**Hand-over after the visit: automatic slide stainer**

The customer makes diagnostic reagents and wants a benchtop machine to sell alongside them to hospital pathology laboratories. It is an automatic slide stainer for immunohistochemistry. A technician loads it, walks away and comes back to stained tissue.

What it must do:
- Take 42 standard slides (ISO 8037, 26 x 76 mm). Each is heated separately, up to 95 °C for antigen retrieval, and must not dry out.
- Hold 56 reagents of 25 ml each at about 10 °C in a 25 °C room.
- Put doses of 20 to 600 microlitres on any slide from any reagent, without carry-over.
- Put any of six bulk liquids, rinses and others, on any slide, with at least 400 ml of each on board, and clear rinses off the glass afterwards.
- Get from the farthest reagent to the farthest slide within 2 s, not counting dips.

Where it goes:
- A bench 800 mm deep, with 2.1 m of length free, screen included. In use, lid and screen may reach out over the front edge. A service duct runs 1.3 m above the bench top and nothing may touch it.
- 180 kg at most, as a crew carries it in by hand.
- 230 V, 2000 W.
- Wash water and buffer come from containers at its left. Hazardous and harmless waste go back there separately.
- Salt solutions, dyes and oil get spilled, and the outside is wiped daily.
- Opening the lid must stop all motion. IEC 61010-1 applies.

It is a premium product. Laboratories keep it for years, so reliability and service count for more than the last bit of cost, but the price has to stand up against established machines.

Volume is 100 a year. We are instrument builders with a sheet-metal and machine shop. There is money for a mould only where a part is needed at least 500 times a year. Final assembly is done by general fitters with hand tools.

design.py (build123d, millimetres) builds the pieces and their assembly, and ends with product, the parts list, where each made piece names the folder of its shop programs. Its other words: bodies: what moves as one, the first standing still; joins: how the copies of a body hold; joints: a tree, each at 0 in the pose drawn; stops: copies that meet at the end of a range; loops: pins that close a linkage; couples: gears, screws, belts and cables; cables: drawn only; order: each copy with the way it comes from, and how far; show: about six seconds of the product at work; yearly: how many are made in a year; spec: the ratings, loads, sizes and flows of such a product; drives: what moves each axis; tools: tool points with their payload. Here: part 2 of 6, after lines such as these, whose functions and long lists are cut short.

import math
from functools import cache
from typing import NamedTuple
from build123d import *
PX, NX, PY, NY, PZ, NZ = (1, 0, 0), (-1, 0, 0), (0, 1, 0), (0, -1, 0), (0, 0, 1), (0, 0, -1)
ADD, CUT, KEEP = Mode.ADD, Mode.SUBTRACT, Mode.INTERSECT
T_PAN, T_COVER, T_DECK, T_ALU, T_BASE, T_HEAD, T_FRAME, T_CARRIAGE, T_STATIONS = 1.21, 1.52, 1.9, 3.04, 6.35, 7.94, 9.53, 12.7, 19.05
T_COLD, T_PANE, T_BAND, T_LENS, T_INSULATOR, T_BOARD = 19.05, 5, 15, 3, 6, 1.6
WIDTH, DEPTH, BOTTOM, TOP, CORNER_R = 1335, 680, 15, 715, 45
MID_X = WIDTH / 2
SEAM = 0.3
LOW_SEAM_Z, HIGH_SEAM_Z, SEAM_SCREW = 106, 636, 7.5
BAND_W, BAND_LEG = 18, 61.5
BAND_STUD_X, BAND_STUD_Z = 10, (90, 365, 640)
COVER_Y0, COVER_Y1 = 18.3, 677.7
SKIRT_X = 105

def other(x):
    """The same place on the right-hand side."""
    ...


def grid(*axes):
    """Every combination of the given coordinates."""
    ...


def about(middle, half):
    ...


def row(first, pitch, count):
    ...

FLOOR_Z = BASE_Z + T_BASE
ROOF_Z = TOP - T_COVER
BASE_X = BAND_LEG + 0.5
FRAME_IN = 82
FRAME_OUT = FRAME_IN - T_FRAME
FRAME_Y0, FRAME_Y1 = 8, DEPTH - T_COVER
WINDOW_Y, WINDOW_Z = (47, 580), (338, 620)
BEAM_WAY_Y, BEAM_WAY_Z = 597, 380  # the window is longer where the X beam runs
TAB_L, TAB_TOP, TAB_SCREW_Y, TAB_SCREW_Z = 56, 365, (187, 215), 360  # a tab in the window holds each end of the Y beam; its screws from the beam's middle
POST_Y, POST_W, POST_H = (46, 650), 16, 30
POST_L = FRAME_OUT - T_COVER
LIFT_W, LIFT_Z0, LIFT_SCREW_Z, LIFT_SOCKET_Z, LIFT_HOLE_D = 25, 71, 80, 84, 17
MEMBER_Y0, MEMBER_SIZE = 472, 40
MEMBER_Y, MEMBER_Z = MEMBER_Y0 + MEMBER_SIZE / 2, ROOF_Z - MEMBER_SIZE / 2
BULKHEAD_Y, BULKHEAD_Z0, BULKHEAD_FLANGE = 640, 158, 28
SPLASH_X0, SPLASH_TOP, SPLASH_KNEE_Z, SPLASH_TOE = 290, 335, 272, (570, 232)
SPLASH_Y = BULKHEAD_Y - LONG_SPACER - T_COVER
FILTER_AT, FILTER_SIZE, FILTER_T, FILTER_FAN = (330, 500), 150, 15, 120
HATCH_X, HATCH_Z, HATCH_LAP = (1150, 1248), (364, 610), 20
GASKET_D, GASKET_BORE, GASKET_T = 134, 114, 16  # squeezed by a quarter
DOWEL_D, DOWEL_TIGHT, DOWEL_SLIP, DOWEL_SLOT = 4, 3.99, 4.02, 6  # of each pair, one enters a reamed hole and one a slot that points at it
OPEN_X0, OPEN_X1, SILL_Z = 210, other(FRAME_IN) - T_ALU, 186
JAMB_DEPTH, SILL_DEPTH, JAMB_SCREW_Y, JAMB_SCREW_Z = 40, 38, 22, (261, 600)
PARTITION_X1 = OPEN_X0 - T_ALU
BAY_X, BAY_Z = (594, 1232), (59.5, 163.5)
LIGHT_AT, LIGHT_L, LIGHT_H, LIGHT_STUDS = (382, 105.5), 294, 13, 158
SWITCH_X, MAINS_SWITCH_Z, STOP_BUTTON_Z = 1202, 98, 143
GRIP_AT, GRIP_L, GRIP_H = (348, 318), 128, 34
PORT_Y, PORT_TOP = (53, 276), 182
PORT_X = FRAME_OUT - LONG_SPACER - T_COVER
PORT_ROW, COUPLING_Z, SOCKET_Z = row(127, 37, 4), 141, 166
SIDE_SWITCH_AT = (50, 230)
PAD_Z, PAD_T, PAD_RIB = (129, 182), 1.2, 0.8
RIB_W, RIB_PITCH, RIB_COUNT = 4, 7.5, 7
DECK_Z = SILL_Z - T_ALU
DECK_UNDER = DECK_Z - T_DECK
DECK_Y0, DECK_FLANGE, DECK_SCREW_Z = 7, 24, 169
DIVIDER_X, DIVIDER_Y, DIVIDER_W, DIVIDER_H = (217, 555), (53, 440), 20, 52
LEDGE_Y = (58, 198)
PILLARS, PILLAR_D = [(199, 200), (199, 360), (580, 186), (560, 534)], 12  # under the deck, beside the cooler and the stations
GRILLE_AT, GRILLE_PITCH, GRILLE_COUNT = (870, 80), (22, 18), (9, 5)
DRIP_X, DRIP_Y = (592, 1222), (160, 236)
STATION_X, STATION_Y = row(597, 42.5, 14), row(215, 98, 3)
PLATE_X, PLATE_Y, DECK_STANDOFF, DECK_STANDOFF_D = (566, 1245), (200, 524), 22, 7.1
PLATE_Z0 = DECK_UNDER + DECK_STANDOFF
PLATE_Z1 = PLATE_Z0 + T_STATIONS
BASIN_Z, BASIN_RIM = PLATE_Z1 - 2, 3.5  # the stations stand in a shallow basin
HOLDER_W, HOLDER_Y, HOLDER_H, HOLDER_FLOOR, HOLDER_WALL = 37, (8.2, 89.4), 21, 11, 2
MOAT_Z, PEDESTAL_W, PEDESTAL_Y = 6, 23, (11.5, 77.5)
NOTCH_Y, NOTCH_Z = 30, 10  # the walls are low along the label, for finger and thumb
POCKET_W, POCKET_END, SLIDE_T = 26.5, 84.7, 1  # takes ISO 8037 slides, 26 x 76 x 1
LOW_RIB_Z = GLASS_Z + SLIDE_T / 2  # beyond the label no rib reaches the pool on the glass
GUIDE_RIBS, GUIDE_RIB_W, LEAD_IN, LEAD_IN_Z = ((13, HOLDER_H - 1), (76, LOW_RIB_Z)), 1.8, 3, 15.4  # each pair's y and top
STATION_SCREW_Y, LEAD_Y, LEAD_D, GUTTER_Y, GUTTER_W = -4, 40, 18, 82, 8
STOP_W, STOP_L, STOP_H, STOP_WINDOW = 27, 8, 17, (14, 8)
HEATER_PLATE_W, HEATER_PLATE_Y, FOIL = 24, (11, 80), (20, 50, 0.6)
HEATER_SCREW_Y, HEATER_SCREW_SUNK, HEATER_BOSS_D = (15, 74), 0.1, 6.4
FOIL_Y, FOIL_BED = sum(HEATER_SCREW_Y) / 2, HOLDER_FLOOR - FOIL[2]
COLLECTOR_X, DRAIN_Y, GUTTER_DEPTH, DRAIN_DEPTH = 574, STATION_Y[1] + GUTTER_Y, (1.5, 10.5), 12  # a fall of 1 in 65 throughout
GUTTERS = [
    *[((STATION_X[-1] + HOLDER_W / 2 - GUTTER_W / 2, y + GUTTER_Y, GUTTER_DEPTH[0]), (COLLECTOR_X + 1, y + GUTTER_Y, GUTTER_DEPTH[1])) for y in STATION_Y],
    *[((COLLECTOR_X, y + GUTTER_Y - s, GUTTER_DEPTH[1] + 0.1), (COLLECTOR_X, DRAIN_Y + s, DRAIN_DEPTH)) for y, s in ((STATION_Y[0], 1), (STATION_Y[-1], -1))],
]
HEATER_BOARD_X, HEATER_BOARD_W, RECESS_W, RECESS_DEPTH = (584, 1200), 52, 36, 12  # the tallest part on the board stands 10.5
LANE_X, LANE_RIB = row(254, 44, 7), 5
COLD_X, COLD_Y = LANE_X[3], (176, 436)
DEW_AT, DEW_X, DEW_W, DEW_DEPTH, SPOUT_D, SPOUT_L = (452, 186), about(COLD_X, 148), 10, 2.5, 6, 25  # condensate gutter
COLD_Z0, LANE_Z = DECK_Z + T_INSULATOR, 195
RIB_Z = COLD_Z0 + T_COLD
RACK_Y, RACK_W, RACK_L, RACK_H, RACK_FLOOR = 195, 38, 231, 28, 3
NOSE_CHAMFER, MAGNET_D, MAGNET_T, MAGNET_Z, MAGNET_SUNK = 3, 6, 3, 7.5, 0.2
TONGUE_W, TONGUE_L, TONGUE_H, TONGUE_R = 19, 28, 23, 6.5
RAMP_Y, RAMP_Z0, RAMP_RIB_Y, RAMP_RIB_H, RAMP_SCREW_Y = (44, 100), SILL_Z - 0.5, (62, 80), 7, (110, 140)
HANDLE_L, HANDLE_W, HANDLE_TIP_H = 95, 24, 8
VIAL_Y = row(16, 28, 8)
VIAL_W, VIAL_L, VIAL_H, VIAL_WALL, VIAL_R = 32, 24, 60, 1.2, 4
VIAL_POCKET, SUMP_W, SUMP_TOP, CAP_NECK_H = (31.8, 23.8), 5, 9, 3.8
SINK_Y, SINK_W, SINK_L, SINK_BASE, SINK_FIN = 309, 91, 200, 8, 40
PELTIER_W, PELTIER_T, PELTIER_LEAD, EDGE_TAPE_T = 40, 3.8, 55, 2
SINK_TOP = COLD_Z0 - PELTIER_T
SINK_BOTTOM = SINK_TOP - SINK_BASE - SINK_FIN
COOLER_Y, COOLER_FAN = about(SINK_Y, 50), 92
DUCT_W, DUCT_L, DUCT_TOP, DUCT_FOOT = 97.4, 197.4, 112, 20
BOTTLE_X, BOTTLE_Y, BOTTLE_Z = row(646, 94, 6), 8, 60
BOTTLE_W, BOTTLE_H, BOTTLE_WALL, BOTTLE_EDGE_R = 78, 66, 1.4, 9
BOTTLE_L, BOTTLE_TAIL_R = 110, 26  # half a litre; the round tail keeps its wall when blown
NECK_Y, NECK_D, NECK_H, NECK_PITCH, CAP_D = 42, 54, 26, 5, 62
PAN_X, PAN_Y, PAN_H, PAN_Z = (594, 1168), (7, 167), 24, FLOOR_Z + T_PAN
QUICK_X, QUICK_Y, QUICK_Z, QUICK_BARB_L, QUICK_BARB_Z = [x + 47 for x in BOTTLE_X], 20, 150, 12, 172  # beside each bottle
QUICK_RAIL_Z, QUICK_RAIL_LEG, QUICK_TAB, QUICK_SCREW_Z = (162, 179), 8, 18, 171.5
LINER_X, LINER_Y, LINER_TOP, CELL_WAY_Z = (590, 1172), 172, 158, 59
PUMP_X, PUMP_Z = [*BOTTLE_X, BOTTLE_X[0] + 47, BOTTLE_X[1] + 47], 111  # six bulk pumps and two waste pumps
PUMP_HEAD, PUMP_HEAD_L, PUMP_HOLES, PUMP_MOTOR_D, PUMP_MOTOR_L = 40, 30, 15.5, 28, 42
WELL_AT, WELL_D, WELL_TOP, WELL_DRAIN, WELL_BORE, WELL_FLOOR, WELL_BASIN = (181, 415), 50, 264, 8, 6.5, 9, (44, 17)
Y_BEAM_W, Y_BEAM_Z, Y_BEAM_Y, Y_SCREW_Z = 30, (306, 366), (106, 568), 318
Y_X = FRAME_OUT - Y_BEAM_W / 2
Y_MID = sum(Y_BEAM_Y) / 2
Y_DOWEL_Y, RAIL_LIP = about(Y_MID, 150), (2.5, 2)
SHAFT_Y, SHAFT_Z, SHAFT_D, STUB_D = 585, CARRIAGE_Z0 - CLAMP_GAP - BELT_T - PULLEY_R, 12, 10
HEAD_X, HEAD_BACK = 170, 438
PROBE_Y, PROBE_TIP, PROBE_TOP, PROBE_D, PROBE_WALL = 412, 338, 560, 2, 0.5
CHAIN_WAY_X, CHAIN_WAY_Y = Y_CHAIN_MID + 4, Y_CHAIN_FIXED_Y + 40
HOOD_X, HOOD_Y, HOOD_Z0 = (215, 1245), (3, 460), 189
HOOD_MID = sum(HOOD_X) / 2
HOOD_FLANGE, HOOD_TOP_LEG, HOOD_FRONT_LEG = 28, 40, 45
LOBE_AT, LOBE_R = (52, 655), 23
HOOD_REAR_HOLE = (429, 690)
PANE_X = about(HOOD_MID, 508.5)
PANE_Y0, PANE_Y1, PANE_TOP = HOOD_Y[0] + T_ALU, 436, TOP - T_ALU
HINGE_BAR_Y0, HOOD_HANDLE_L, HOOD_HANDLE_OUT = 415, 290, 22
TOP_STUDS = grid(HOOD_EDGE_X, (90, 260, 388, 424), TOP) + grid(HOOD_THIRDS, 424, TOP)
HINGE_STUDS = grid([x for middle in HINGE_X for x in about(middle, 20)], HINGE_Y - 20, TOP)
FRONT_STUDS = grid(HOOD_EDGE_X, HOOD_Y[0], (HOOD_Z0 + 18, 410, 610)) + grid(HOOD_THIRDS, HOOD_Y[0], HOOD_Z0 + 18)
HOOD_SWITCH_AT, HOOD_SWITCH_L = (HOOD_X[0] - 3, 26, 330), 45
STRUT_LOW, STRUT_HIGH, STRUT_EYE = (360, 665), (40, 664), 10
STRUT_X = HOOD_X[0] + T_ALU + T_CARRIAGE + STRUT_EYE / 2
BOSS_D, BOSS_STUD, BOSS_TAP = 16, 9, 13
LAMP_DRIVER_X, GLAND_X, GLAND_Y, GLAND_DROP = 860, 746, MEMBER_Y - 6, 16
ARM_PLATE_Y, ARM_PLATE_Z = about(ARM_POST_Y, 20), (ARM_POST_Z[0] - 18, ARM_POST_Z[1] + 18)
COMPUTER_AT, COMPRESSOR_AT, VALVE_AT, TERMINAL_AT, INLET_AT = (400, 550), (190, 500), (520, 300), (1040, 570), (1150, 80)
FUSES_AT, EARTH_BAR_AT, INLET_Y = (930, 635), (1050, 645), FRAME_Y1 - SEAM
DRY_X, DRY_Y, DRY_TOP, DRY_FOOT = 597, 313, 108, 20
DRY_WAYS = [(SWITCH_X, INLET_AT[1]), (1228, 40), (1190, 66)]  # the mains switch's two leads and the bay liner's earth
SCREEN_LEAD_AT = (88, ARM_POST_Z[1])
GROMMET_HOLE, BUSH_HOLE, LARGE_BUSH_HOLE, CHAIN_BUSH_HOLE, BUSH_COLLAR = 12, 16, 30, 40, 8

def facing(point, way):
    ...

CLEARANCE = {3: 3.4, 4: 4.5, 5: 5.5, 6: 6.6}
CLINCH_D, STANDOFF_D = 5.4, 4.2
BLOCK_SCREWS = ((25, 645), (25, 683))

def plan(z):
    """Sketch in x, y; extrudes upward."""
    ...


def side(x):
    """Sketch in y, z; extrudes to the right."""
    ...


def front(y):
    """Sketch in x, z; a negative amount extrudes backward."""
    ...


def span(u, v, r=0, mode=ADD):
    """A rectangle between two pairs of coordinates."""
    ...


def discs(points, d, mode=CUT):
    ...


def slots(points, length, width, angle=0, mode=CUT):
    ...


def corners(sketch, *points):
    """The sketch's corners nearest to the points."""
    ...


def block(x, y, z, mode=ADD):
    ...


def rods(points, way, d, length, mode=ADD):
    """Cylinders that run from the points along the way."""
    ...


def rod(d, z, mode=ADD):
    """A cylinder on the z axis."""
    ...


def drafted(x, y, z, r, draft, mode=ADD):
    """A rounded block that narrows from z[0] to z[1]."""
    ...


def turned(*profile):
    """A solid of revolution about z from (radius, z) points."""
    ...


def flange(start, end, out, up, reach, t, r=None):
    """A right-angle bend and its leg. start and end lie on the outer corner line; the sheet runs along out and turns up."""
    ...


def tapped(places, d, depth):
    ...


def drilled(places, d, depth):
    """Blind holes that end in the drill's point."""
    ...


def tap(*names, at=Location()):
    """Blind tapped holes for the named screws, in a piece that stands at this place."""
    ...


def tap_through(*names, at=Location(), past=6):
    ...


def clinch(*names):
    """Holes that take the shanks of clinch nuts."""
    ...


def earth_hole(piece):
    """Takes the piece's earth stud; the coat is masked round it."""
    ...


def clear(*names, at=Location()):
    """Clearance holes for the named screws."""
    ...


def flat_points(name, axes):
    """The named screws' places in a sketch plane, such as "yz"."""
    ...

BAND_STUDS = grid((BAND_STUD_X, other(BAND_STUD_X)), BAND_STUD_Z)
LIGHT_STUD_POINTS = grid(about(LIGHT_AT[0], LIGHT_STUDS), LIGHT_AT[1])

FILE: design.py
def side_frame(hand):
    left = hand == "left"
    with BuildPart() as part:
        with BuildSketch(side(FRAME_OUT if left else other(FRAME_IN))):
            span((FRAME_Y0, FRAME_Y1), (FLOOR_Z, ROOF_Z))
            span(WINDOW_Y, WINDOW_Z, 6, CUT)
            span((WINDOW_Y[0], BEAM_WAY_Y), (BEAM_WAY_Z, WINDOW_Z[1]), 6, CUT)
            for end, s in zip(Y_BEAM_Y, (1, -1)):
                span((end, end + s * TAB_L), (Y_SCREW_Z, TAB_TOP), 2)
            slots([(SHAFT_Y - 3, SHAFT_Z)], 22, 16)  # the stub shaft's way; its rim keeps the bearings in their seat
            discs([(Y_DOWEL_Y[0], Y_SCREW_Z)], DOWEL_SLIP)
            slots([(Y_DOWEL_Y[1], Y_SCREW_Z)], DOWEL_SLOT, DOWEL_SLIP)
            span((360, 590), (50, 140), 12, CUT)  # service opening
            if left:
                span((PORT_ROW[0] - 22, PORT_ROW[-1] + 8), (50, 152), 8, CUT)  # hoses to the side couplings
        extrude(amount=T_FRAME)
        clear(*[f"{name} {hand}" for name in ("high posts", "low posts", "member", "deck", "y beam", "y tabs", "front block", "rear block", "stop post")])
        tap(f"frame {hand}", "rear cover")
        tap_through(f"bulkhead {hand}", f"lamp {hand}")
        if left:
            clear("mid post", "switch post", "y motor posts")
            tap_through("port panel")
        else:
            clear("low arm post", "high arm post", "ledge")
            tap_through("jamb right", "spare holes")
            rods([(other(FRAME_IN), *STRUT_LOW)], PX, 6, T_FRAME, CUT)
    return part.part


def make_left_frame():
    return side_frame("left")


def make_right_frame():
    return side_frame("right")


def make_partition():
    """Stands behind the left pillar; carries the left jamb, its gas spring and the hood switch."""
    x = PARTITION_X1 - T_FRAME
    with BuildPart() as part:
        with BuildSketch(side(x)) as outline:
            span((FRAME_Y0, MEMBER_Y0), (WINDOW_Z[1], ROOF_Z))
            span((FRAME_Y0, WINDOW_Y[0]), (SILL_Z, ROOF_Z))
            fillet(corners(outline, (WINDOW_Y[0], WINDOW_Z[1])), 10)
        extrude(amount=T_FRAME)
        tap("partition")
        tap_through("jamb left")
        rods([(x, *HOOD_SWITCH_AT[1:])], PX, 12, T_FRAME, CUT)  # M12 x 1
        rods([(x, *STRUT_LOW)], PX, 6, T_FRAME, CUT)
    return part.part


def member_section():
    half = MEMBER_SIZE / 2
    with BuildSketch() as section:
        span(about(0, half), about(0, half), 1.5)
        with BuildSketch(mode=CUT) as room:
            Rectangle(28, 28)
            chamfer(room.vertices(), 9)
        for s in (-1, 1):
            for z in (-13, 13):
                span((s * half, s * (half - 1)), about(z, 1.5), mode=CUT)
            span((s * half, s * (half - 1)), about(2, 1), mode=CUT)  # the seam behind the hinges
    return section.sketch


def make_roof_member():
    with BuildPart() as part:
        with BuildSketch(side(FRAME_IN)):
            with Locations((MEMBER_Y, MEMBER_Z)):
                add(member_section())
        extrude(amount=WIDTH - 2 * FRAME_IN)
        tap("member left", "member right")
        clear("partition")
        tap_through("hinges fixed", "top cover middle", "lamp driver", "lead gland", "member front", "member under")
    return part.part


def post_ends():
    """Two M4 for a cover in the outer end, two M5 for the frame in the inner."""
    tapped([facing((0, 0, z), NX) for z in about(0, SEAM_SCREW)], 4, 12)
    tapped([facing((POST_L, 0, z), PX) for z in about(0, SEAM_SCREW)], 5, 13)


def make_spacer_post():
    with BuildPart() as part:
        with BuildSketch(side(0)):
            Rectangle(POST_W, POST_H)
        extrude(amount=POST_L)
        post_ends()
    return part.part


def make_lifting_post():
    """A lower cover post with the M12 socket for a carrying bar."""
    with BuildPart() as part:
        with BuildSketch(side(0)):
            span(about(0, LIFT_W / 2), (LIFT_Z0 - LOW_SEAM_Z, POST_H / 2))
        extrude(amount=POST_L)
        post_ends()
        tapped([facing((POST_L, 0, LIFT_SCREW_Z - LOW_SEAM_Z), PX)], 5, 13)
        tapped([facing((0, 0, LIFT_SOCKET_Z - LOW_SEAM_Z), NX)], 12, 26)
    return part.part


def make_deck_pillar():
    length = DECK_UNDER - FLOOR_Z
    with BuildPart() as part:
        rod(PILLAR_D, (0, length))
        tapped([facing((0, 0, 0), NZ), Pos(0, 0, length)], 5, 12)
    return part.part


def make_inlet_bracket():
    """Holds the mains inlet, so that the rear cover comes off free of it."""
    t, x = T_COVER, about(INLET_AT[0], 42)
    with BuildPart() as part:
        with BuildSketch(front(INLET_Y)):
            span(x, (FLOOR_Z + 2 * t, INLET_AT[1] + 26))
            span(about(INLET_AT[0], 23.6), about(INLET_AT[1], 14.1), mode=CUT)
        extrude(amount=t)
        flange((x[0], INLET_Y, FLOOR_Z), (x[1], INLET_Y, FLOOR_Z), NZ, NY, 28, t)
        clear("inlet bracket")
    return part.part


BULKHEAD_WAYS = [(140, 662), (705, MEMBER_Z - MEMBER_SIZE / 2 - GLAND_DROP)]  # hood switch and lamp leads


def make_bulkhead():
    bend = 2 * T_COVER
    with BuildPart() as part:
        with BuildSketch(front(BULKHEAD_Y)):
            span((FRAME_IN + bend, other(FRAME_IN) - bend), (BULKHEAD_Z0, ROOF_Z - 1))
            discs([FILTER_AT], FILTER_FAN - 6)
            discs(flat_points("boards", "xz"), STANDOFF_D)
            discs(BULKHEAD_WAYS, GROMMET_HOLE)
            span((HATCH_X[0] + HATCH_LAP, HATCH_X[1] - HATCH_LAP), (HATCH_Z[0] + HATCH_LAP, HATCH_Z[1] - HATCH_LAP), 6, CUT)
        extrude(amount=-T_COVER)
        for x, out in ((FRAME_IN, NX), (other(FRAME_IN), PX)):
            flange((x, BULKHEAD_Y, BULKHEAD_Z0), (x, BULKHEAD_Y, WINDOW_Z[1] - 5), out, PY, BULKHEAD_FLANGE, T_COVER)
        clear("bulkhead left", "bulkhead right", "deck rear", "filter")
        clinch("splash wall", "hatch", "safety relay")
        earth_hole("Bulkhead")
    return part.part


def make_hatch():
    """Covers a service opening at the bulkhead's right end."""
    with BuildPart() as part:
        with BuildSketch(front(BULKHEAD_Y)):
            span(HATCH_X, HATCH_Z, 2)
        extrude(amount=T_COVER)
        clear("hatch")
    return part.part


def make_splash_wall():
    """Keeps spray from the rear of the deck."""
    y = SPLASH_Y + T_COVER / 2
    path = [(SPLASH_TOE[0], DECK_Z + 1), SPLASH_TOE, (y, SPLASH_KNEE_Z), (y, SPLASH_TOP), (BULKHEAD_Y - 0.5, SPLASH_TOP)]
    with BuildPart() as part:
        with BuildSketch(side(SPLASH_X0)):
            for hand in (Side.LEFT, Side.RIGHT):
                with BuildLine():
                    FilletPolyline(*path, radius=1.5 * T_COVER)
                    offset(amount=T_COVER / 2, side=hand)
                make_face()
        extrude(amount=other(FRAME_IN) - 4 - SPLASH_X0)
        clear("splash wall")
    return part.part


# Holes in the deck for tubes and leads: x, y, diameter
DECK_WAYS = {
    "well": (WELL_AT[0], WELL_AT[1] + WELL_DRAIN, 13), "drain": (COLLECTOR_X + 1.5, DRAIN_Y, BUSH_HOLE), "syringe tubes": (180, 33, LARGE_BUSH_HOLE),
    "syringe lead": (150, 33, GROMMET_HOLE), "y motor": (222, SHAFT_Y, BUSH_HOLE), "spout": (*DEW_AT, 10), "chain": (CHAIN_WAY_X, CHAIN_WAY_Y, CHAIN_BUSH_HOLE),
    **{f"heaters {i}": (1214, y + LEAD_Y, LARGE_BUSH_HOLE) for i, y in enumerate(STATION_Y)},
}


def make_deck():
    """Sealed to frames and bulkhead, and its bushes have collars: a spill leaves by the grille, into the drain pan."""
    bend = 2 * T_DECK
    x, y = (FRAME_IN, other(FRAME_IN)), (DECK_Y0, BULKHEAD_Y)
    with BuildPart() as part:
        with BuildSketch(plan(DECK_UNDER)):
            span((x[0] + bend, x[1] - bend), (y[0] + bend, y[1] - bend))
            span(about(COLD_X, SINK_W / 2 + 14), about(SINK_Y, SINK_L / 2 + 4), 4, CUT)
            discs(flat_points("station plate", "xy"), DECK_STANDOFF_D)
            for u, v, d in DECK_WAYS.values():
                discs([(u, v)], d)
            with Locations(GRILLE_AT), GridLocations(*GRILLE_PITCH, *GRILLE_COUNT):
                SlotOverall(16, 8, mode=CUT)
        extrude(amount=T_DECK)
        for u, out in zip(x, (NX, PX)):
            flange((u, y[0] + bend + 1, DECK_Z), (u, y[1] - bend - 1, DECK_Z), out, NZ, DECK_FLANGE, T_DECK)
        for v, out, reach in zip(y, (NY, PY), (DECK_Z - BAY_Z[1] - 1, DECK_FLANGE)):
            flange((x[0] + bend + 1, v, DECK_Z), (x[1] - bend - 1, v, DECK_Z), out, NZ, reach, T_DECK)
        clinch("deck left", "deck right", "deck rear", "cold plate", "rack ramp")
        clear("dividers", "wash well", "syringe pump", "y chain fixed", "pillar heads", "coupling rail")
        earth_hole("Deck")
    return part.part


def make_coupling_rail():
    """Screwed behind the deck's front flange; a bottle coupling is bolted through each tab, and the caps unscrew between the tabs."""
    t, y, (z0, z1) = T_COVER, DECK_Y0 + T_DECK, QUICK_RAIL_Z
    x0, x1 = QUICK_X[0] - QUICK_TAB / 2, QUICK_X[-1] + QUICK_TAB / 2
    with BuildPart() as part:
        with BuildSketch(front(y)):
            span((x0, x1), (z0 + 2 * t, z1))
        extrude(amount=-t)
        flange((x0, y, z0), (x1, y, z0), NZ, PY, QUICK_RAIL_LEG, t)
        with BuildSketch(plan(z0)):
            for x in QUICK_X:
                span(about(x, QUICK_TAB / 2), (y + 2 * t, QUICK_Y + QUICK_TAB / 2))
        extrude(amount=t)
        rods(grid(QUICK_X, QUICK_Y, z0), PZ, 8.2, t, CUT)
        clinch("coupling rail")
    return part.part


def make_drip_plate():
    """Lies on the deck under the stations' front edge, located by its slot, and slides out to be cleaned."""
    with BuildPart() as part:
        with BuildSketch(plan(DECK_Z)):
            span(DRIP_X, DRIP_Y, 3)
            x, y = flat_points("station plate", "xy")[2]
            slots([(x, DRIP_Y[1])], 2 * (DRIP_Y[1] - y) + DECK_STANDOFF_D + 1, DECK_STANDOFF_D + 1, 90)
        extrude(amount=T_COVER)
    return part.part


def make_bay_liner():
    """The walls of the bottle bay; its back is the pump plate, its right wing the switch panel. With the bottles out, each pump comes out forward."""
    t, bend = T_DECK, 2 * T_DECK
    (x0, x1), y0, y1, z0 = LINER_X, T_ALU + SEAM, LINER_Y + T_DECK, FLOOR_Z + 2 * T_DECK
    with BuildPart() as part:
        with BuildSketch(front(LINER_Y)):
            span((x0 + bend, x1 - bend), (z0, LINER_TOP))
            discs(grid(BOTTLE_X, CELL_WAY_Z), GROMMET_HOLE)  # load cell leads
            discs(grid(PUMP_X, PUMP_Z), PUMP_MOTOR_D + 1)
        extrude(amount=-t)
        flange((x0, y1, z0), (x0, y1, LINER_TOP), NX, NY, y1 - y0, t)
        flange((x1, y1, z0), (x1, y1, LINER_TOP), PX, NY, y1 - y0 - bend, t)
        flange((x1 - t, y0, z0), (x1 - t, y0, LINER_TOP), NY, PX, 72, t)
        for x, out in ((x0 + t, NX), (x1 - t, PX)):
            flange((x, 50, FLOOR_Z), (x, LINER_Y - 8, FLOOR_Z), NZ, out, 24, t)
        rods([(SWITCH_X, y0, STOP_BUTTON_Z)], PY, 16.2, t, CUT)
        block(about(SWITCH_X, 5.6), (y0, y0 + t), about(MAINS_SWITCH_Z, 15.1), CUT)
        clear("liner")
        clinch("pumps")
        earth_hole("Bay liner")
    return part.part


def pan(x, y, height):
    """A folded tray on the base."""
    # Its corners are drawn as they leave the brake, and are then sealed with silicone
    t, bend = T_PAN, 2 * T_PAN
    with BuildSketch(plan(FLOOR_Z)) as floor:
        span((x[0] + bend, x[1] - bend), (y[0] + bend, y[1] - bend))
    extrude(floor.sketch, amount=t)
    for u, out in zip(x, (NX, PX)):
        flange((u, y[0] + bend + 0.3, FLOOR_Z), (u, y[1] - bend - 0.3, FLOOR_Z), out, PZ, height, t)
    for v, out in zip(y, (NY, PY)):
        flange((x[0] + bend + 0.3, v, FLOOR_Z), (x[1] - bend - 0.3, v, FLOOR_Z), out, PZ, height, t)


def make_drain_pan():
    """Lies under the bottles, the pumps' heads and the deck's grille, and holds two litres."""
    with BuildPart() as part:
        pan(PAN_X, PAN_Y, PAN_H)
        rods([(x, y, FLOOR_Z) for x, y in flat_points("cell stops", "xy")], PZ, CLEARANCE[4], T_PAN, CUT)
        clear("load cells")
    return part.part


def make_dry_wall():
    """Sealed to the base, it shuts the 230 V parts off from all that carries liquid; no tube crosses it."""
    t, bend = T_COVER, 2 * T_COVER
    x1, y1, z0 = other(FRAME_IN) - SEAM, FRAME_Y1 - SEAM, FLOOR_Z + bend
    with BuildPart() as part:
        with BuildSketch(front(DRY_Y)):
            span((DRY_X + bend, x1), (z0, DRY_TOP))
            discs(DRY_WAYS, GROMMET_HOLE)
        extrude(amount=-t)
        flange((DRY_X, DRY_Y, z0), (DRY_X, DRY_Y, DRY_TOP), NX, PY, y1 - DRY_Y, t)
        flange((DRY_X + bend + 3, DRY_Y + t, FLOOR_Z), (x1, DRY_Y + t, FLOOR_Z), NZ, NY, DRY_FOOT + t, t)
        flange((DRY_X + t, DRY_Y + bend + 3, FLOOR_Z), (DRY_X + t, y1, FLOOR_Z), NZ, NX, DRY_FOOT + t, t)
        clear("dry wall")
    return part.part


def make_duct_half():
    """Two of them lead room air from the slots in the base to the cooler's fans; drawn about the duct's middle."""
    t, bend = T_PAN, 2 * T_PAN
    x, y, z0 = DUCT_W / 2, DUCT_L / 2, FLOOR_Z + bend
    with BuildPart() as part:
        with BuildSketch(side(x - t)):
            span((SEAM - y, y - bend), (z0, DUCT_TOP))
        extrude(amount=t)
        flange((x, y, z0), (x, y, DUCT_TOP), PY, NX, DUCT_W - t - SEAM, t)
        flange((x - t, SEAM - y, FLOOR_Z), (x - t, y - bend - 3, FLOOR_Z), NZ, PX, DUCT_FOOT + t, t)
        clear("duct", at=Pos(COLD_X, SINK_Y, 0))
    return part.part


def make_fan_gasket():
    """Leads the filter fan's damp air out through the rear cover, past the boards; z = 0 lies on the cover."""
    with BuildPart() as part:
        rod(GASKET_D, (0, GASKET_T))
        rod(GASKET_BORE, (0, GASKET_T), CUT)
    return part.part


# ---------------------------------------------------------------- covers


def make_front_surround():
    t, bend = T_ALU, 2 * T_ALU
    with BuildPart() as part:
        with BuildSketch(front(0)):
            span((0, WIDTH), (BOTTOM, TOP), CORNER_R)
            span((OPEN_X0 - bend, OPEN_X1 + bend), (SILL_Z, TOP), mode=CUT)
            span(BAY_X, BAY_Z, 2, CUT)
            slots([LIGHT_AT], LIGHT_L, LIGHT_H)
            discs(BAND_STUDS + LIGHT_STUD_POINTS, 4)
        extrude(amount=-t)
        for x, out in ((OPEN_X0, PX), (OPEN_X1, NX)):
            flange((x, 0, SILL_Z + 1), (x, 0, TOP), out, PY, JAMB_DEPTH, t)
        rods([(OPEN_X0, *HOOD_SWITCH_AT[1:])], NX, 13.5, t, CUT)
        clear("jamb left", "jamb right")
        earth_hole("Front surround")
    return part.part


def make_sill():
    """Welded behind the lower edge of the opening, whose metal goes into the jambs."""
    with BuildPart() as part:
        with BuildSketch(plan(SILL_Z - T_ALU)):
            span((PARTITION_X1 + SEAM, other(FRAME_IN) - SEAM), (T_ALU, SILL_DEPTH))
        extrude(amount=T_ALU)
    return part.part


def make_edge_band():
    """The green band between the front and the side covers; z = 0 is the middle of the body."""
    half = (TOP - BOTTOM) / 2
    with BuildPart() as part:
        with BuildSketch(front(0)):
            span((0, WIDTH), about(0, half), CORNER_R)
            span((BAND_W, WIDTH), about(0, half - BAND_W), CORNER_R - BAND_W, CUT)
            span((0, BAND_LEG), about(0, half), mode=KEEP)
            discs(grid(BAND_STUD_X, [z - BOTTOM - half for z in BAND_STUD_Z]), 5)
            for z in (LOW_SEAM_Z, HIGH_SEAM_Z):
                span((0, 1), about(z - BOTTOM - half, 0.5), mode=CUT)  # the covers' seams run on through it
        extrude(amount=-T_BAND)
    return part.part


def make_top_cover():
    with BuildPart() as part:
        with BuildSketch(plan(ROOF_Z)) as outline:
            span((CORNER_R, other(CORNER_R)), (COVER_Y0, COVER_Y1))
            span((BASE_X, other(BASE_X)), (T_ALU + SEAM, COVER_Y1))
            notch = (PARTITION_X1 - SEAM, other(FRAME_IN) + SEAM)
            span(notch, (0, MEMBER_Y0 + 1), mode=CUT)
            fillet(corners(outline, *grid(notch, 0)), 4)
        extrude(amount=T_COVER)
        for x, out in ((0, NX), (WIDTH, PX)):
            flange((x, COVER_Y0, TOP), (x, COVER_Y1, TOP), out, NZ, TOP - HIGH_SEAM_Z - SEAM, T_COVER, CORNER_R - T_COVER)
        clear("top cover left", "top cover right", "top cover middle")
        earth_hole("Top cover")
    return part.part


def make_skirt():
    """The lower left corner cover; turned round, the right one."""
    with BuildPart() as part:
        with BuildSketch(plan(BOTTOM)):
            span((CORNER_R, SKIRT_X), (COVER_Y0, COVER_Y1))
        extrude(amount=T_COVER)
        flange((0, COVER_Y0, BOTTOM), (0, COVER_Y1, BOTTOM), NX, PZ, LOW_SEAM_Z - BOTTOM - SEAM, T_COVER, CORNER_R - T_COVER)
        rods(grid(0, POST_Y, LIFT_SOCKET_Z), PX, LIFT_HOLE_D, T_COVER, CUT)
        clear("skirt left", "skirt side left")
    return part.part


def side_cover(hand):
    left = hand == "left"
    with BuildPart() as part:
        with BuildSketch(side(0 if left else WIDTH - T_COVER)):
            span((COVER_Y0, COVER_Y1), (LOW_SEAM_Z + SEAM, HIGH_SEAM_Z - SEAM), 1)
            span(about(GRIP_AT[0], GRIP_L / 2 - 3.8), about(GRIP_AT[1], GRIP_H / 2 - 2.8), mode=CUT)
            if left:
                span(PORT_Y, (LOW_SEAM_Z - 10, PORT_TOP), 3, CUT)
                span(about(SIDE_SWITCH_AT[0], 9.6), about(SIDE_SWITCH_AT[1], 17.1), mode=CUT)
            else:  # the cover comes off past the screen's arm and lead
                span((0, ARM_PLATE_Y[1] + 1), (ARM_PLATE_Z[0] - 1, ARM_PLATE_Z[1] + 1), 1, CUT)
                span((ARM_PLATE_Y[1], SCREEN_LEAD_AT[0]), about(SCREEN_LEAD_AT[1], 2.75), mode=CUT)
                discs([SCREEN_LEAD_AT], GROMMET_HOLE)
        extrude(amount=T_COVER)
        clear(f"side cover {hand}", "side cover middle", "side cover front")
        earth_hole(f"{hand.title()} cover")
    return part.part


def make_left_cover():
    return side_cover("left")


def make_right_cover():
    return side_cover("right")


def make_rear_cover():
    with BuildPart() as part:
        with BuildSketch(front(FRAME_Y1)):
            span((0, WIDTH), (BOTTOM, TOP), CORNER_R)
            for z in row(-45, 10, 10):
                slots([(FILTER_AT[0], FILTER_AT[1] + z)], round(2 * math.sqrt((GASKET_BORE / 2 - 2) ** 2 - z**2)), 6)
            with Locations((MID_X - 100, 100)), GridLocations(110, 14, 7, 6):
                SlotOverall(90, 6, mode=CUT)
            span(about(INLET_AT[0], 27), about(INLET_AT[1], 17.5), 2, CUT)
        extrude(amount=-T_COVER)
        clear("rear cover")
        earth_hole("Rear cover")
    return part.part


def make_port_panel():
    """The recess in the left cover, with the liquid couplings."""
    t, bend = T_COVER, 2 * T_COVER
    x, y, z = PORT_X + t, (PORT_Y[0] + 3, PORT_Y[1] + t), (LOW_SEAM_Z + 1, PORT_TOP + t)
    with BuildPart() as part:
        with BuildSketch(side(PORT_X)):
            span((y[0] + bend, y[1] - bend), (z[0] + bend, z[1] - bend))
            discs(grid(PORT_ROW, COUPLING_Z), 12.2)
            discs(grid(PORT_ROW, SOCKET_Z), 8.2)
        extrude(amount=t)
        reach = x - T_COVER - SEAM
        flange((x, y[1], z[0] + bend + 0.3), (x, y[1], z[1] - bend - 0.3), PY, NX, reach, t)
        flange((x, y[0], LOW_SEAM_Z + POST_H / 2 + 1), (x, y[0], z[1] - bend - 0.3), NY, NX, reach, t)
        for v, out in zip(z, (NZ, PZ)):
            flange((x, POST_Y[0] + LIFT_W / 2 + 1, v), (x, y[1] - bend - 0.3, v), out, NX, reach, t)
        clear("port panel")
    return part.part


def make_hose_pad():
    """A ribbed pad at the front corner, where the hoses rub."""
    with BuildPart() as part:
        with BuildSketch(front(0)):
            span((-PAD_T, 0), PAD_Z)
            for z in row(PAD_Z[0] + RIB_W, RIB_PITCH, RIB_COUNT):
                span((-PAD_T - PAD_RIB, 0), about(z, RIB_W / 2))
        extrude(amount=-PORT_Y[0])
    return part.part


def make_light_lens():
    with BuildPart() as part:
        with BuildSketch(front(T_ALU)):
            slots([LIGHT_AT], LIGHT_L - 0.6, LIGHT_H - 0.6, mode=ADD)
        extrude(amount=T_LENS)
    return part.part


# ---------------------------------------------------------------- hood

MIRROR_HOOD = Plane.YZ.offset(HOOD_MID)

def hood_side(hand):
    t, bend = T_ALU, 2 * T_ALU
    x, (y0, y1) = HOOD_X[0], HOOD_Y
    with BuildPart() as part:
        with BuildSketch(side(x)) as web:
            span((y0 + bend, y1), (TOP - HOOD_TOP_LEG, TOP - bend))
            span((y0 + bend, y0 + HOOD_FRONT_LEG), (HOOD_Z0, TOP - bend))
            fillet(corners(web, (y0 + HOOD_FRONT_LEG, HOOD_Z0)), 22)
            discs([LOBE_AT], 2 * LOBE_R, ADD)
            discs([(LOBE_AT[0] + 5, LOBE_AT[1] - 5)], 12)
            discs([HOOD_REAR_HOLE], 6)
        extrude(amount=t)
        flange((x, y0 + bend + 0.5, TOP), (x, y1, TOP), PZ, PX, HOOD_FLANGE, t)
        flange((x, y0, HOOD_Z0), (x, y0, TOP - bend - 0.5), NY, PX, HOOD_FLANGE, t)
        block((x + bend, x + HOOD_FLANGE), (y0, y0 + 2 * bend), (PANE_TOP, TOP))  # the flanges close at the corner
        block((x + bend, x + HOOD_FLANGE), (y0, y0 + t), (TOP - 2 * bend, PANE_TOP - 0.4))
        rods(TOP_STUDS, NZ, 4, t, CUT)
        rods(FRONT_STUDS, PY, 4, t, CUT)
        clear("strut block left")
        if hand == "right":
            mirror(about=MIRROR_HOOD, mode=Mode.REPLACE)
    return part.part


def make_left_hood_side():
    return hood_side("left")


def make_right_hood_side():
    return hood_side("right")


HOOD_BAR_X = (HOOD_X[0] + HOOD_FLANGE, HOOD_X[1] - HOOD_FLANGE)


def make_hinge_bar():
    with BuildPart() as part:
        with BuildSketch(plan(PANE_TOP)):
            span(HOOD_BAR_X, (HINGE_BAR_Y0, HOOD_Y[1]))
        extrude(amount=T_ALU)
        rods(TOP_STUDS + HINGE_STUDS, NZ, 4, T_ALU, CUT)
    return part.part


def make_handle_bar():
    t, handle = T_ALU, about(HOOD_MID, HOOD_HANDLE_L / 2)
    with BuildPart() as part:
        with BuildSketch(front(HOOD_Y[0])):
            span(HOOD_BAR_X, (HOOD_Z0, HOOD_Z0 + HOOD_FLANGE))
            span((handle[0] - t, handle[1] + t), (HOOD_Z0, HOOD_Z0 + 2 * t), mode=CUT)
        extrude(amount=-t)
        flange((handle[0], PANE_Y0, HOOD_Z0), (handle[1], PANE_Y0, HOOD_Z0), NZ, NY, HOOD_HANDLE_OUT + t, t)
        rods(FRONT_STUDS, PY, 4, t, CUT)
    return part.part


def make_top_pane():
    with BuildPart() as part:
        with BuildSketch(plan(PANE_TOP - T_PANE)):
            span(PANE_X, (PANE_Y0 + T_PANE, PANE_Y1))
            discs([(x, y) for x, y, _ in TOP_STUDS], 5.5)
        extrude(amount=T_PANE)
    return part.part


def make_front_pane():
    with BuildPart() as part:
        with BuildSketch(front(PANE_Y0)):
            span(PANE_X, (HOOD_Z0, PANE_TOP))
            discs([(x, z) for x, _, z in FRONT_STUDS], 5.5)
        extrude(amount=-T_PANE)
    return part.part


def make_strut_block():
    """Takes the gas spring's upper pivot in the hood's corner."""
    with BuildPart() as part:
        with BuildSketch(side(0)):
            span((16, STRUT_HIGH[0] + 9), (BLOCK_SCREWS[0][1] - 9, BLOCK_SCREWS[1][1] + 9), 4)
            discs(BLOCK_SCREWS, 4)
            discs([STRUT_HIGH], 6)
        extrude(amount=T_CARRIAGE)
    return part.part


BOSS_L = STRUT_X - STRUT_EYE / 2 - PARTITION_X1


def make_strut_boss():
    """Stands on the side wall and takes the gas spring's lower pivot."""
    with BuildPart() as part:
        r, tip = BOSS_D / 2, -BOSS_STUD
        add(turned((0, tip), (2.4, tip), (3, tip + 0.6), (3, -2), (2.3, -2), (2.3, 0), (r - 0.5, 0), (r, 0.5), (r, BOSS_L - 0.5), (r - 0.5, BOSS_L), (0, BOSS_L)))
        tapped([Pos(0, 0, BOSS_L)], 6, BOSS_TAP)
    return part.part


# ---------------------------------------------------------------- slide stations


def gutter(high, low):
    """A slot whose floor falls from one (x, y, depth) to the other."""
    start, end = [Vector(x, y, BASIN_Z - depth) for x, y, depth in (high, low)]
    way = (end - start).normalized()
    with BuildSketch(Plane(origin=(start + end) / 2, x_dir=way, z_dir=way.cross(Vector(PZ).cross(way)))) as floor:
        SlotOverall((end - start).length + GUTTER_W, GUTTER_W)
    extrude(floor.sketch, amount=low[2] + 1, dir=PZ, mode=CUT)


def make_station_plate():
    """Gutters in its basin drain the stations; the heater boards lie dry in recesses underneath, and each heater is plugged in from above."""
    origins = grid(STATION_X, STATION_Y)
    with BuildPart() as part:
        with BuildSketch(plan(PLATE_Z0)):
            span(PLATE_X, PLATE_Y, 3)
        extrude(amount=T_STATIONS)
        with BuildSketch(plan(BASIN_Z)):
            span((PLATE_X[0] + BASIN_RIM, PLATE_X[1] - BASIN_RIM), (PLATE_Y[0] + BASIN_RIM, PLATE_Y[1] - BASIN_RIM), 7)
        extrude(amount=PLATE_Z1 - BASIN_Z, mode=CUT)
        for ends in GUTTERS:
            gutter(*ends)
        with BuildSketch(plan(PLATE_Z0)):
            for y in STATION_Y:
                span((HEATER_BOARD_X[0] + 2, PLATE_X[1] - 18), about(y + LEAD_Y, RECESS_W / 2), 7)
        extrude(amount=RECESS_DEPTH, mode=CUT)
        rods([(x, y + LEAD_Y, BASIN_Z) for x, y in origins], NZ, LEAD_D, T_STATIONS, CUT)
        rods([(COLLECTOR_X, DRAIN_Y, PLATE_Z0)], PZ, 6, T_STATIONS, CUT)
        tap("stations", "heater plates", "heater boards")
        clear("station plate")
    return part.part


def make_slide_holder():
    """The slide lies on a pedestal with its edges free, so that it holds a pool of reagent, which oil from the first bottle covers against drying.
    Rinses fall into the moat round it and leave by the windows over the gutter. The foil heater lies shut in a bed in the pedestal's top."""
    w, (y0, y1), wall = HOLDER_W / 2, HOLDER_Y, HOLDER_WALL
    under, roof, root = MOAT_Z - wall, FOIL_BED - wall, MOAT_Z - 0.5
    with BuildPart(mode=Mode.PRIVATE) as ribs:
        for s in (-1, 1):
            for y, top in GUIDE_RIBS:
                drafted((s * POCKET_W / 2, s * (w - 1)), about(y, GUIDE_RIB_W / 2), (root, top), 0.4, 0.5)
        drafted(about(0, GUIDE_RIB_W / 2), (POCKET_END, y1 - 1), (root, LOW_RIB_Z), 0.4, 0.5)
        slope = math.degrees(math.atan2(LEAD_IN, HOLDER_H - LEAD_IN_Z))
        drafted(about(0, POCKET_W / 2 + LEAD_IN - 0.2), (0, NOTCH_Y), (HOLDER_H, LEAD_IN_Z), LEAD_IN + 1, slope, CUT)
    with BuildPart() as part:
        drafted(about(0, w), HOLDER_Y, (0, HOLDER_H), 2, 1)
        drafted(about(0, 9), (2 * STATION_SCREW_Y, y0 + 1.5), (0, wall), 1, 1)  # toe
        drafted(about(0, w - wall - 0.2), (y0 + wall, y1 - wall - 0.2), (HOLDER_H, MOAT_Z), 1, 1, CUT)  # moat
        with BuildSketch(side(0)):
            Polygon((0, NOTCH_Z), (NOTCH_Y, NOTCH_Z), (NOTCH_Y + HOLDER_H - NOTCH_Z, HOLDER_H), (0, HOLDER_H), align=None)
        extrude(amount=w, both=True, mode=CUT)
        add(ribs.part)
        drafted(about(0, PEDESTAL_W / 2), PEDESTAL_Y, (MOAT_Z, HOLDER_FLOOR), 2, 1)
        drafted(about(0, w - wall), (y0 + wall, PEDESTAL_Y[1] - wall), (0, under), 1, 1, CUT)  # dry room under the heater
        drafted(about(0, PEDESTAL_W / 2 - wall), (PEDESTAL_Y[0] + wall, PEDESTAL_Y[1] - wall - 0.5), (under, roof), 1, 1, CUT)
        drafted(about(0, FOIL[0] / 2 + 0.2), about(FOIL_Y, FOIL[1] / 2 + 0.2), (HOLDER_FLOOR, FOIL_BED), 0.4, 1, CUT)
        drafted(about(0, 6), about(LEAD_Y, LEAD_D / 2), (roof, FOIL_BED), 1, 1, CUT)  # for the foil's lead, thermistor and fuse
        with Locations(*grid(0, HEATER_SCREW_Y)):
            Cone(HEATER_BOSS_D / 2, HEATER_BOSS_D / 2 + 0.1, roof, align=(Align.CENTER, Align.CENTER, Align.MIN))
            Cone(CLEARANCE[3] / 2 + 0.12, CLEARANCE[3] / 2, HOLDER_FLOOR, align=(Align.CENTER, Align.CENTER, Align.MIN), mode=CUT)
        drafted(about(0, w - wall), (PEDESTAL_Y[1], y1 - wall), (0, under), 1, 1, CUT)  # spout over the gutter
        for s in (-1, 1):
            drafted((s * wall, s * (w - wall - 1)), about(GUTTER_Y, GUTTER_W / 2 - 0.5), (under, MOAT_Z), 1, 1, CUT)
        rods([(0, STATION_SCREW_Y, 0)], PZ, CLEARANCE[3], wall, CUT)
    return part.part


def make_slide_stop():
    """The light front of a station: the slide's label end lies against its two cheeks, behind the window."""
    w, wall = STOP_W / 2, HOLDER_WALL
    with BuildPart() as part:
        drafted(about(0, w), (0, STOP_L), (0, STOP_H), 2, 0.5)
        drafted(about(0, w - wall), (wall + 0.2, 2 * STOP_L), (STOP_H, 0), 0.6, 0.5, CUT)
        with BuildSketch(side(0)):
            Polygon((STOP_L, LEAD_IN_Z - wall), (STOP_L, STOP_H), (STOP_L - 2, STOP_H), align=None)  # lead-in
        extrude(amount=w, both=True, mode=CUT)
        drafted(about(0, 6), (2 * STATION_SCREW_Y, 1.5), (0, wall), 1, 1)
        rods([(0, STATION_SCREW_Y, 0)], PZ, CLEARANCE[3], wall, CUT)
        add(stop_window(), mode=CUT)
    return part.part


def stop_window(start=0):
    with BuildPart(mode=Mode.PRIVATE) as window:
        with BuildSketch(front(HOLDER_WALL + 1)):
            with Locations((0, STOP_H - 7)):
                RectangleRounded(*STOP_WINDOW, 1)
        extrude(amount=HOLDER_WALL + 1 + start, taper=-1)
    return window.part


def make_heater_plate():
    """Two screws, sunk below the glass, clamp it and its foil on the pedestal. Its underside is masked from the PTFE, so that the foil's adhesive and the seal take."""
    with BuildPart() as part:
        with BuildSketch():
            span(about(0, HEATER_PLATE_W / 2), HEATER_PLATE_Y, 1)
            discs(grid(0, HEATER_SCREW_Y), CLEARANCE[3])
        extrude(amount=T_ALU)
        sink = 1.12 * 3 + HEATER_SCREW_SUNK  # ISO 10642 M3
        with Locations(*grid(0, HEATER_SCREW_Y, T_ALU)):
            Cone(1.5, sink, sink - 1.5, align=(Align.CENTER, Align.CENTER, Align.MAX), mode=CUT)
    return part.part


def make_divider():
    """Stands on each side of the rack lanes; drawn about the middle of its foot."""
    with BuildPart() as part:
        with BuildSketch(front(0)):
            span(about(0, DIVIDER_W / 2), (0, DIVIDER_H))
        extrude(amount=(DIVIDER_Y[1] - DIVIDER_Y[0]) / 2, both=True)
        tap("dividers", at=Pos(DIVIDER_X[0], sum(DIVIDER_Y) / 2, DECK_Z))
    return part.part


def make_ledge():
    with BuildPart() as part:
        with BuildSketch(front(LEDGE_Y[0])):
            span((other(FRAME_IN) - DIVIDER_W, other(FRAME_IN)), (DECK_Z, DECK_Z + DIVIDER_H))
        extrude(amount=LEDGE_Y[0] - LEDGE_Y[1])
        tap("ledge", "ledge end")
    return part.part


def make_wash_well():
    """Wash liquid leaves the probe, rises round it in the narrow bore and overflows to the drain; the nozzles are primed into the basin."""
    height, r = WELL_TOP - DECK_Z, WELL_D / 2
    with BuildPart() as part:
        add(turned((0, 0), (r - 0.5, 0), (r, 0.5), (r, height - 0.5), (r - 0.5, height), (0, height)))
        rod(WELL_BASIN[0], (height - WELL_BASIN[1], height), CUT)
        drilled([Pos(HEAD_X - WELL_AT[0], PROBE_Y - WELL_AT[1], height)], WELL_BORE, height - WELL_FLOOR - 0.3 * WELL_BORE)
        tapped([facing((0, WELL_DRAIN, 0), NZ)], 6, 13)
        rods([(0, WELL_DRAIN, 0)], PZ, 5, height, CUT)
        tap("wash well", at=Pos(*WELL_AT, DECK_Z))
    return part.part


# ---------------------------------------------------------------- reagents

COLD_SIDES = about(COLD_X, (LANE_X[-1] - LANE_X[0] + 44 + LANE_RIB) / 2)
LANE_END = RACK_Y + RACK_L


def make_cold_plate():
    """Condensate runs along the lanes into the cross gutter and down its spout."""
    with BuildPart() as part:
        with BuildSketch(plan(COLD_Z0)):
            span(COLD_SIDES, COLD_Y, 2)
        extrude(amount=RIB_Z - COLD_Z0)
        with BuildSketch(plan(LANE_Z)):
            for x in LANE_X:
                span(about(x, (44 - LANE_RIB) / 2), (COLD_Y[0] - 10, LANE_END), 3.5)
        extrude(amount=RIB_Z - LANE_Z, mode=CUT)
        with BuildSketch(plan(LANE_Z - DEW_DEPTH)):
            slots([(COLD_X, DEW_AT[1])], DEW_X[1] - DEW_X[0], DEW_W, mode=ADD)
        extrude(amount=T_COLD, mode=CUT)
        rods([(*DEW_AT, COLD_Z0)], PZ, SPOUT_D + 0.1, T_COLD, CUT)
        rods(grid(LANE_X, LANE_END, LANE_Z + MAGNET_Z), PY, MAGNET_D + 0.1, COLD_Y[1] - LANE_END, CUT)
        clear("heat sink", "cold plate")
    return part.part


def make_insulator():
    """Closed-cell foam under the whole cold plate, which four nylon spacers in it carry."""
    # Drawn free: round the cooling modules the heat sink squeezes it by a third
    with BuildPart() as part:
        with BuildSketch(plan(DECK_Z)):
            span(COLD_SIDES, COLD_Y, 2)
            for y in COOLER_Y:
                span(about(COLD_X, PELTIER_W / 2 + 0.2), about(y, PELTIER_W / 2 + 0.2), mode=CUT)
                span((COLD_X, COLD_X + PELTIER_LEAD + 2), about(y, 1.5), mode=CUT)  # the lead's slit, filled with silicone
            discs(flat_points("heat sink", "xy"), CLEARANCE[4])
            discs([DEW_AT], SPOUT_D + 0.2)
            discs(flat_points("cold plate", "xy"), 8.2)
        extrude(amount=T_INSULATOR)
    return part.part


def make_rack_ramp():
    """Lifts a rack from the sill to the cold plate; its pointed ribs lead it into its lane."""
    end = COLD_Y[0] - SEAM
    with BuildPart() as part:
        with BuildSketch(side(COLD_SIDES[0])):
            Polygon((RAMP_Y[0], DECK_Z), (end, DECK_Z), (end, LANE_Z), (RAMP_Y[1], LANE_Z), (RAMP_Y[0], RAMP_Z0), align=None)
        extrude(amount=COLD_SIDES[1] - COLD_SIDES[0])
        with BuildSketch(plan(DECK_Z)):
            for x in row(COLD_SIDES[0] + LANE_RIB / 2, LANE_X[1] - LANE_X[0], len(LANE_X) + 1):
                (x0, x1), (tip0, tip1) = about(x, LANE_RIB / 2), about(x, 0.6)
                Polygon((tip0, RAMP_RIB_Y[0]), (tip1, RAMP_RIB_Y[0]), (x1, RAMP_RIB_Y[1]), (x1, end), (x0, end), (x0, RAMP_RIB_Y[1]), align=None)
        extrude(amount=LANE_Z + RAMP_RIB_H - DECK_Z)
        clear("rack ramp")
    return part.part


def sink_section():
    root = SINK_TOP - SINK_BASE
    with BuildSketch() as section:
        span(about(COLD_X, SINK_W / 2), (root, SINK_TOP))
        for s in (-1, 1):
            span((COLD_X + s * SINK_W / 2, COLD_X + s * (SINK_W / 2 - 8.5)), (SINK_BOTTOM, root))
            for x in row(4.5, 5.5, 6):
                span(about(COLD_X + s * x, 0.75), (SINK_BOTTOM + 4, root))
    return section.sketch


def make_heat_sink():
    with BuildPart() as part:
        with BuildSketch(front(SINK_Y - SINK_L / 2)):
            add(sink_section())
        extrude(amount=-SINK_L)
        tap("cooler fans")
        tap_through("heat sink", past=3)
    return part.part


def handle_side(drop):
    """All that lies under the handle's arch, lowered by drop, seen from the side."""
    rise = RACK_H - HANDLE_TIP_H
    radius = (HANDLE_L**2 + rise**2) / (2 * rise)
    with BuildPart(mode=Mode.PRIVATE) as under:
        with BuildSketch(side(0)):
            discs([(0, RACK_H - drop - radius)], 2 * radius, ADD)
            span((-HANDLE_L - 40, 0), (-60, RACK_H), mode=KEEP)
            span((0, RACK_L + 40), (-60, RACK_H - drop))
        extrude(amount=60, both=True)
    return under.part


def make_rack():
    """A metal block that stands on the cold plate and carries the cold round the foot of each vial."""
    with BuildPart() as part:
        with BuildSketch() as outline:
            span(about(0, RACK_W / 2), (0, RACK_L))
            span(about(0, TONGUE_W / 2), (-TONGUE_L, 0))
            fillet(corners(outline, *grid(about(0, RACK_W / 2), RACK_L)), 4)
            fillet(corners(outline, *grid(about(0, TONGUE_W / 2), 0)), TONGUE_R)
        extrude(amount=RACK_H)
        block(about(0, RACK_W / 2), (-TONGUE_L, -TONGUE_R), (TONGUE_H, RACK_H), CUT)
        with BuildSketch(plan(RACK_FLOOR)):
            with Locations(*grid(0, VIAL_Y)):
                RectangleRounded(*VIAL_POCKET, VIAL_R + 0.1)
        extrude(amount=RACK_H, mode=CUT)
        with BuildSketch(side(0)):
            Polygon((RACK_L - NOSE_CHAMFER, 0), (RACK_L, 0), (RACK_L, NOSE_CHAMFER), align=None)  # rides up the ramp and over the gutter
        extrude(amount=RACK_W / 2, both=True, mode=CUT)
        drilled([facing((0, RACK_L, MAGNET_Z), PY)], MAGNET_D + 0.1, MAGNET_T + MAGNET_SUNK)
    return part.part


HANDLE_WALL = 2.2


def handle_room():
    with BuildPart(mode=Mode.PRIVATE) as room:
        drafted(about(0, HANDLE_W / 2 - HANDLE_WALL), (HANDLE_WALL - HANDLE_L, 1), (0, RACK_H), 1.5, 0.5)
        add(handle_side(HANDLE_WALL), mode=KEEP)
    return room.part


def make_rack_handle():
    """Bonded over the rack's tongue."""
    with BuildPart() as part:
        drafted(about(0, HANDLE_W / 2 + 0.25), (-HANDLE_L, -TONGUE_R), (0, RACK_H), 1, 0.5)
        add(handle_side(0), mode=KEEP)
        add(handle_room(), mode=CUT)
    return part.part


def funnel(top, radius, z, foot):
    """From a rounded rectangle at z[1] down to a small square at z[0]."""
    with BuildPart(mode=Mode.PRIVATE) as body:
        with BuildSketch(plan(z[0])):
            RectangleRounded(foot, foot, foot / 3)
        with BuildSketch(plan(z[1])):
            RectangleRounded(*top, radius)
        loft(ruled=True)
    return body.part


def vial_inside(z):
    """Width, length and corner radius of the vial's room at this height."""
    wall = VIAL_WALL + (VIAL_H - z) * math.tan(math.radians(0.5))
    return (VIAL_W - 2 * wall, VIAL_L - 2 * wall), VIAL_R - wall


def vial_room():
    """Its floor falls to a sump under the probe, which leaves less than 0.1 ml."""
    with BuildPart(mode=Mode.PRIVATE) as room:
        for z, (size, radius) in ((VIAL_WALL, ((SUMP_W, SUMP_W), SUMP_W / 3)), (SUMP_TOP, vial_inside(SUMP_TOP)), (VIAL_H, vial_inside(VIAL_H))):
            with BuildSketch(plan(z)):
                RectangleRounded(*size, radius)
        loft(ruled=True)
    return room.part


def make_vial():
    """It stands on a skirt round its sump."""
    (width, length), radius = vial_inside(0)
    roof = SUMP_TOP - 2.7
    with BuildPart() as part:
        drafted(about(0, VIAL_W / 2), about(0, VIAL_L / 2), (VIAL_H, 0), VIAL_R, 0.5)
        drafted(about(0, width / 2), about(0, length / 2), (0, roof), radius, 1, CUT)
        add(funnel((width - 2.8, length - 2), radius, (0, roof), SUMP_W + VIAL_WALL))
        add(vial_room(), mode=CUT)
    return part.part


CAP_SKIRT, CAP_PLAY = 6, 0.16


def cap_room():
    with BuildPart(mode=Mode.PRIVATE) as room:
        drafted(about(0, VIAL_W / 2 + CAP_PLAY), about(0, VIAL_L / 2 + CAP_PLAY), (-CAP_SKIRT, 0), VIAL_R + 0.1, 1)
    return room.part


def make_vial_cap():
    """z = 0 lies on the vial's rim."""
    w, l, wall = VIAL_W / 2 + CAP_PLAY, VIAL_L / 2 + CAP_PLAY, VIAL_WALL
    with BuildPart() as part:
        drafted(about(0, w + wall), about(0, l + wall), (-CAP_SKIRT, wall), VIAL_R + 0.1 + wall, 1)
        add(cap_room(), mode=CUT)
        with BuildSketch(plan(wall)):
            Circle(6.5)
        extrude(amount=CAP_NECK_H, taper=2)
        with BuildSketch(plan(wall + CAP_NECK_H)):
            Circle(5.2)
        extrude(amount=-wall - CAP_NECK_H, taper=2, mode=CUT)
    return part.part


def make_septum():
    """Shuts the vial and wipes the probe; z = 0 lies on the cap's neck."""
    # Its four flaps are drawn as the probe holds them open
    return turned((4, 0.8), (6.2, 0.8), (6.2, 0), (5.3, 0), (5.2, -3.5), (1.3, -3.5), (1.3, -2.9), (4, -2.9))


def bottle_body(wall, neck_end):
    """The bottle's outside, or with a wall its inside; the halves part at x = 0."""
    with BuildPart(mode=Mode.PRIVATE) as body:
        with BuildSketch(side(0)):
            span((wall, BOTTLE_L - BOTTLE_TAIL_R), (wall, BOTTLE_H - wall), BOTTLE_EDGE_R + 4 - wall)
            span((BOTTLE_TAIL_R, BOTTLE_L - wall), (wall, BOTTLE_H - wall), BOTTLE_TAIL_R - wall)
        extrude(amount=BOTTLE_W / 2 - wall, both=True, taper=1)
        ends = body.faces().filter_by(Axis.X)
        fillet([e for f in ends for e in f.edges()], BOTTLE_EDGE_R - wall)
        rods([(0, NECK_Y, BOTTLE_H - 6)], PZ, NECK_D - 2 * wall, neck_end + 6)
        with Locations((0, NECK_Y, BOTTLE_H - wall)):
            Cone((NECK_D - wall) / 2 + 3, (NECK_D - wall) / 2 - 1, 4)  # blends the neck into the shoulder
    return body.part


def neck_thread(play, start, turns):
    """A rounded ridge round the z axis, from this far under the bottle's rim."""
    with BuildPart(mode=Mode.PRIVATE) as ridge:
        with BuildLine() as path:
            Helix(NECK_PITCH, NECK_PITCH / 2, NECK_D / 2)
        with BuildSketch(Plane.XZ):
            discs([(NECK_D / 2 - 0.7, 0)], 3 + 2 * play, ADD)
        half_turn = sweep(path=path.line, is_frenet=True, mode=Mode.PRIVATE)
        with Locations(*[Location((0, 0, i * NECK_PITCH / 2 - start), (0, 0, 180 * i)) for i in range(round(2 * turns))]):
            add(half_turn)
    return ridge.part


def bottle_outside(neck_end):
    with BuildPart(mode=Mode.PRIVATE) as body:
        add(bottle_body(0, neck_end))
        with Locations((0, NECK_Y, BOTTLE_H + NECK_H)):
            add(neck_thread(0, 2.5 * NECK_PITCH, 1.5))
    return body.part


def make_bottle():
    with BuildPart() as part:
        add(bottle_outside(NECK_H))
        add(bottle_body(BOTTLE_WALL, NECK_H + 1), mode=CUT)
    return part.part


def make_cradle():
    """Carries a bottle on its load cell; z = 0 is the bottle's foot."""
    t, half = T_ALU, BOTTLE_W / 2 + 1 + T_ALU
    with BuildPart() as part:
        with BuildSketch(plan(-t)):
            span(about(0, half - 2 * t), (0, BOTTLE_L))
        extrude(amount=t)
        for s, out in ((-1, NX), (1, PX)):
            flange((s * half, 0, -t), (s * half, BOTTLE_L, -t), out, PZ, 16, t)
        flange((10, BOTTLE_L + 2 * t, -t), (30, BOTTLE_L + 2 * t, -t), PY, PZ, 32, t)  # stops the bottle over its cell
        clear("cradles", at=Pos(BOTTLE_X[0], BOTTLE_Y, BOTTLE_Z))
    return part.part


# ---------------------------------------------------------------- Y axis


def y_beam_section():
    w, (z0, z1) = Y_BEAM_W / 2, Y_BEAM_Z
    with BuildSketch() as section:
        span(about(0, w), Y_BEAM_Z, 1)
        span((-MGN15.width / 2 - RAIL_LIP[0], -MGN15.width / 2), (z1 - 1, z1 + RAIL_LIP[1]))  # the rail's reference edge
        span(about(0, w - 7), (z0 + 5, z1 - 11), 3, CUT)
        for s in (-1, 1):
            for z in (z1 - 6, z1 - 21):
                span((s * w, s * (w - 2)), about(z, 2.5), mode=CUT)
    return section.sketch


def make_y_beam():
    """Drawn as the right one lies, about its middle."""
    here, length = Pos(other(Y_X), Y_MID, 0), Y_BEAM_Y[1] - Y_BEAM_Y[0]
    with BuildPart() as part:
        with BuildSketch(front(-length / 2)):
            add(y_beam_section())
        extrude(amount=-length)
        tap_through("y beam right", "y rail right", "y sensor", at=here)
        tap("y tabs right", at=here)
        rods(grid(-Y_BEAM_W / 2, [y - Y_MID for y in Y_DOWEL_Y], Y_SCREW_Z), PX, DOWEL_TIGHT, Y_BEAM_W / 2, CUT)
    return part.part
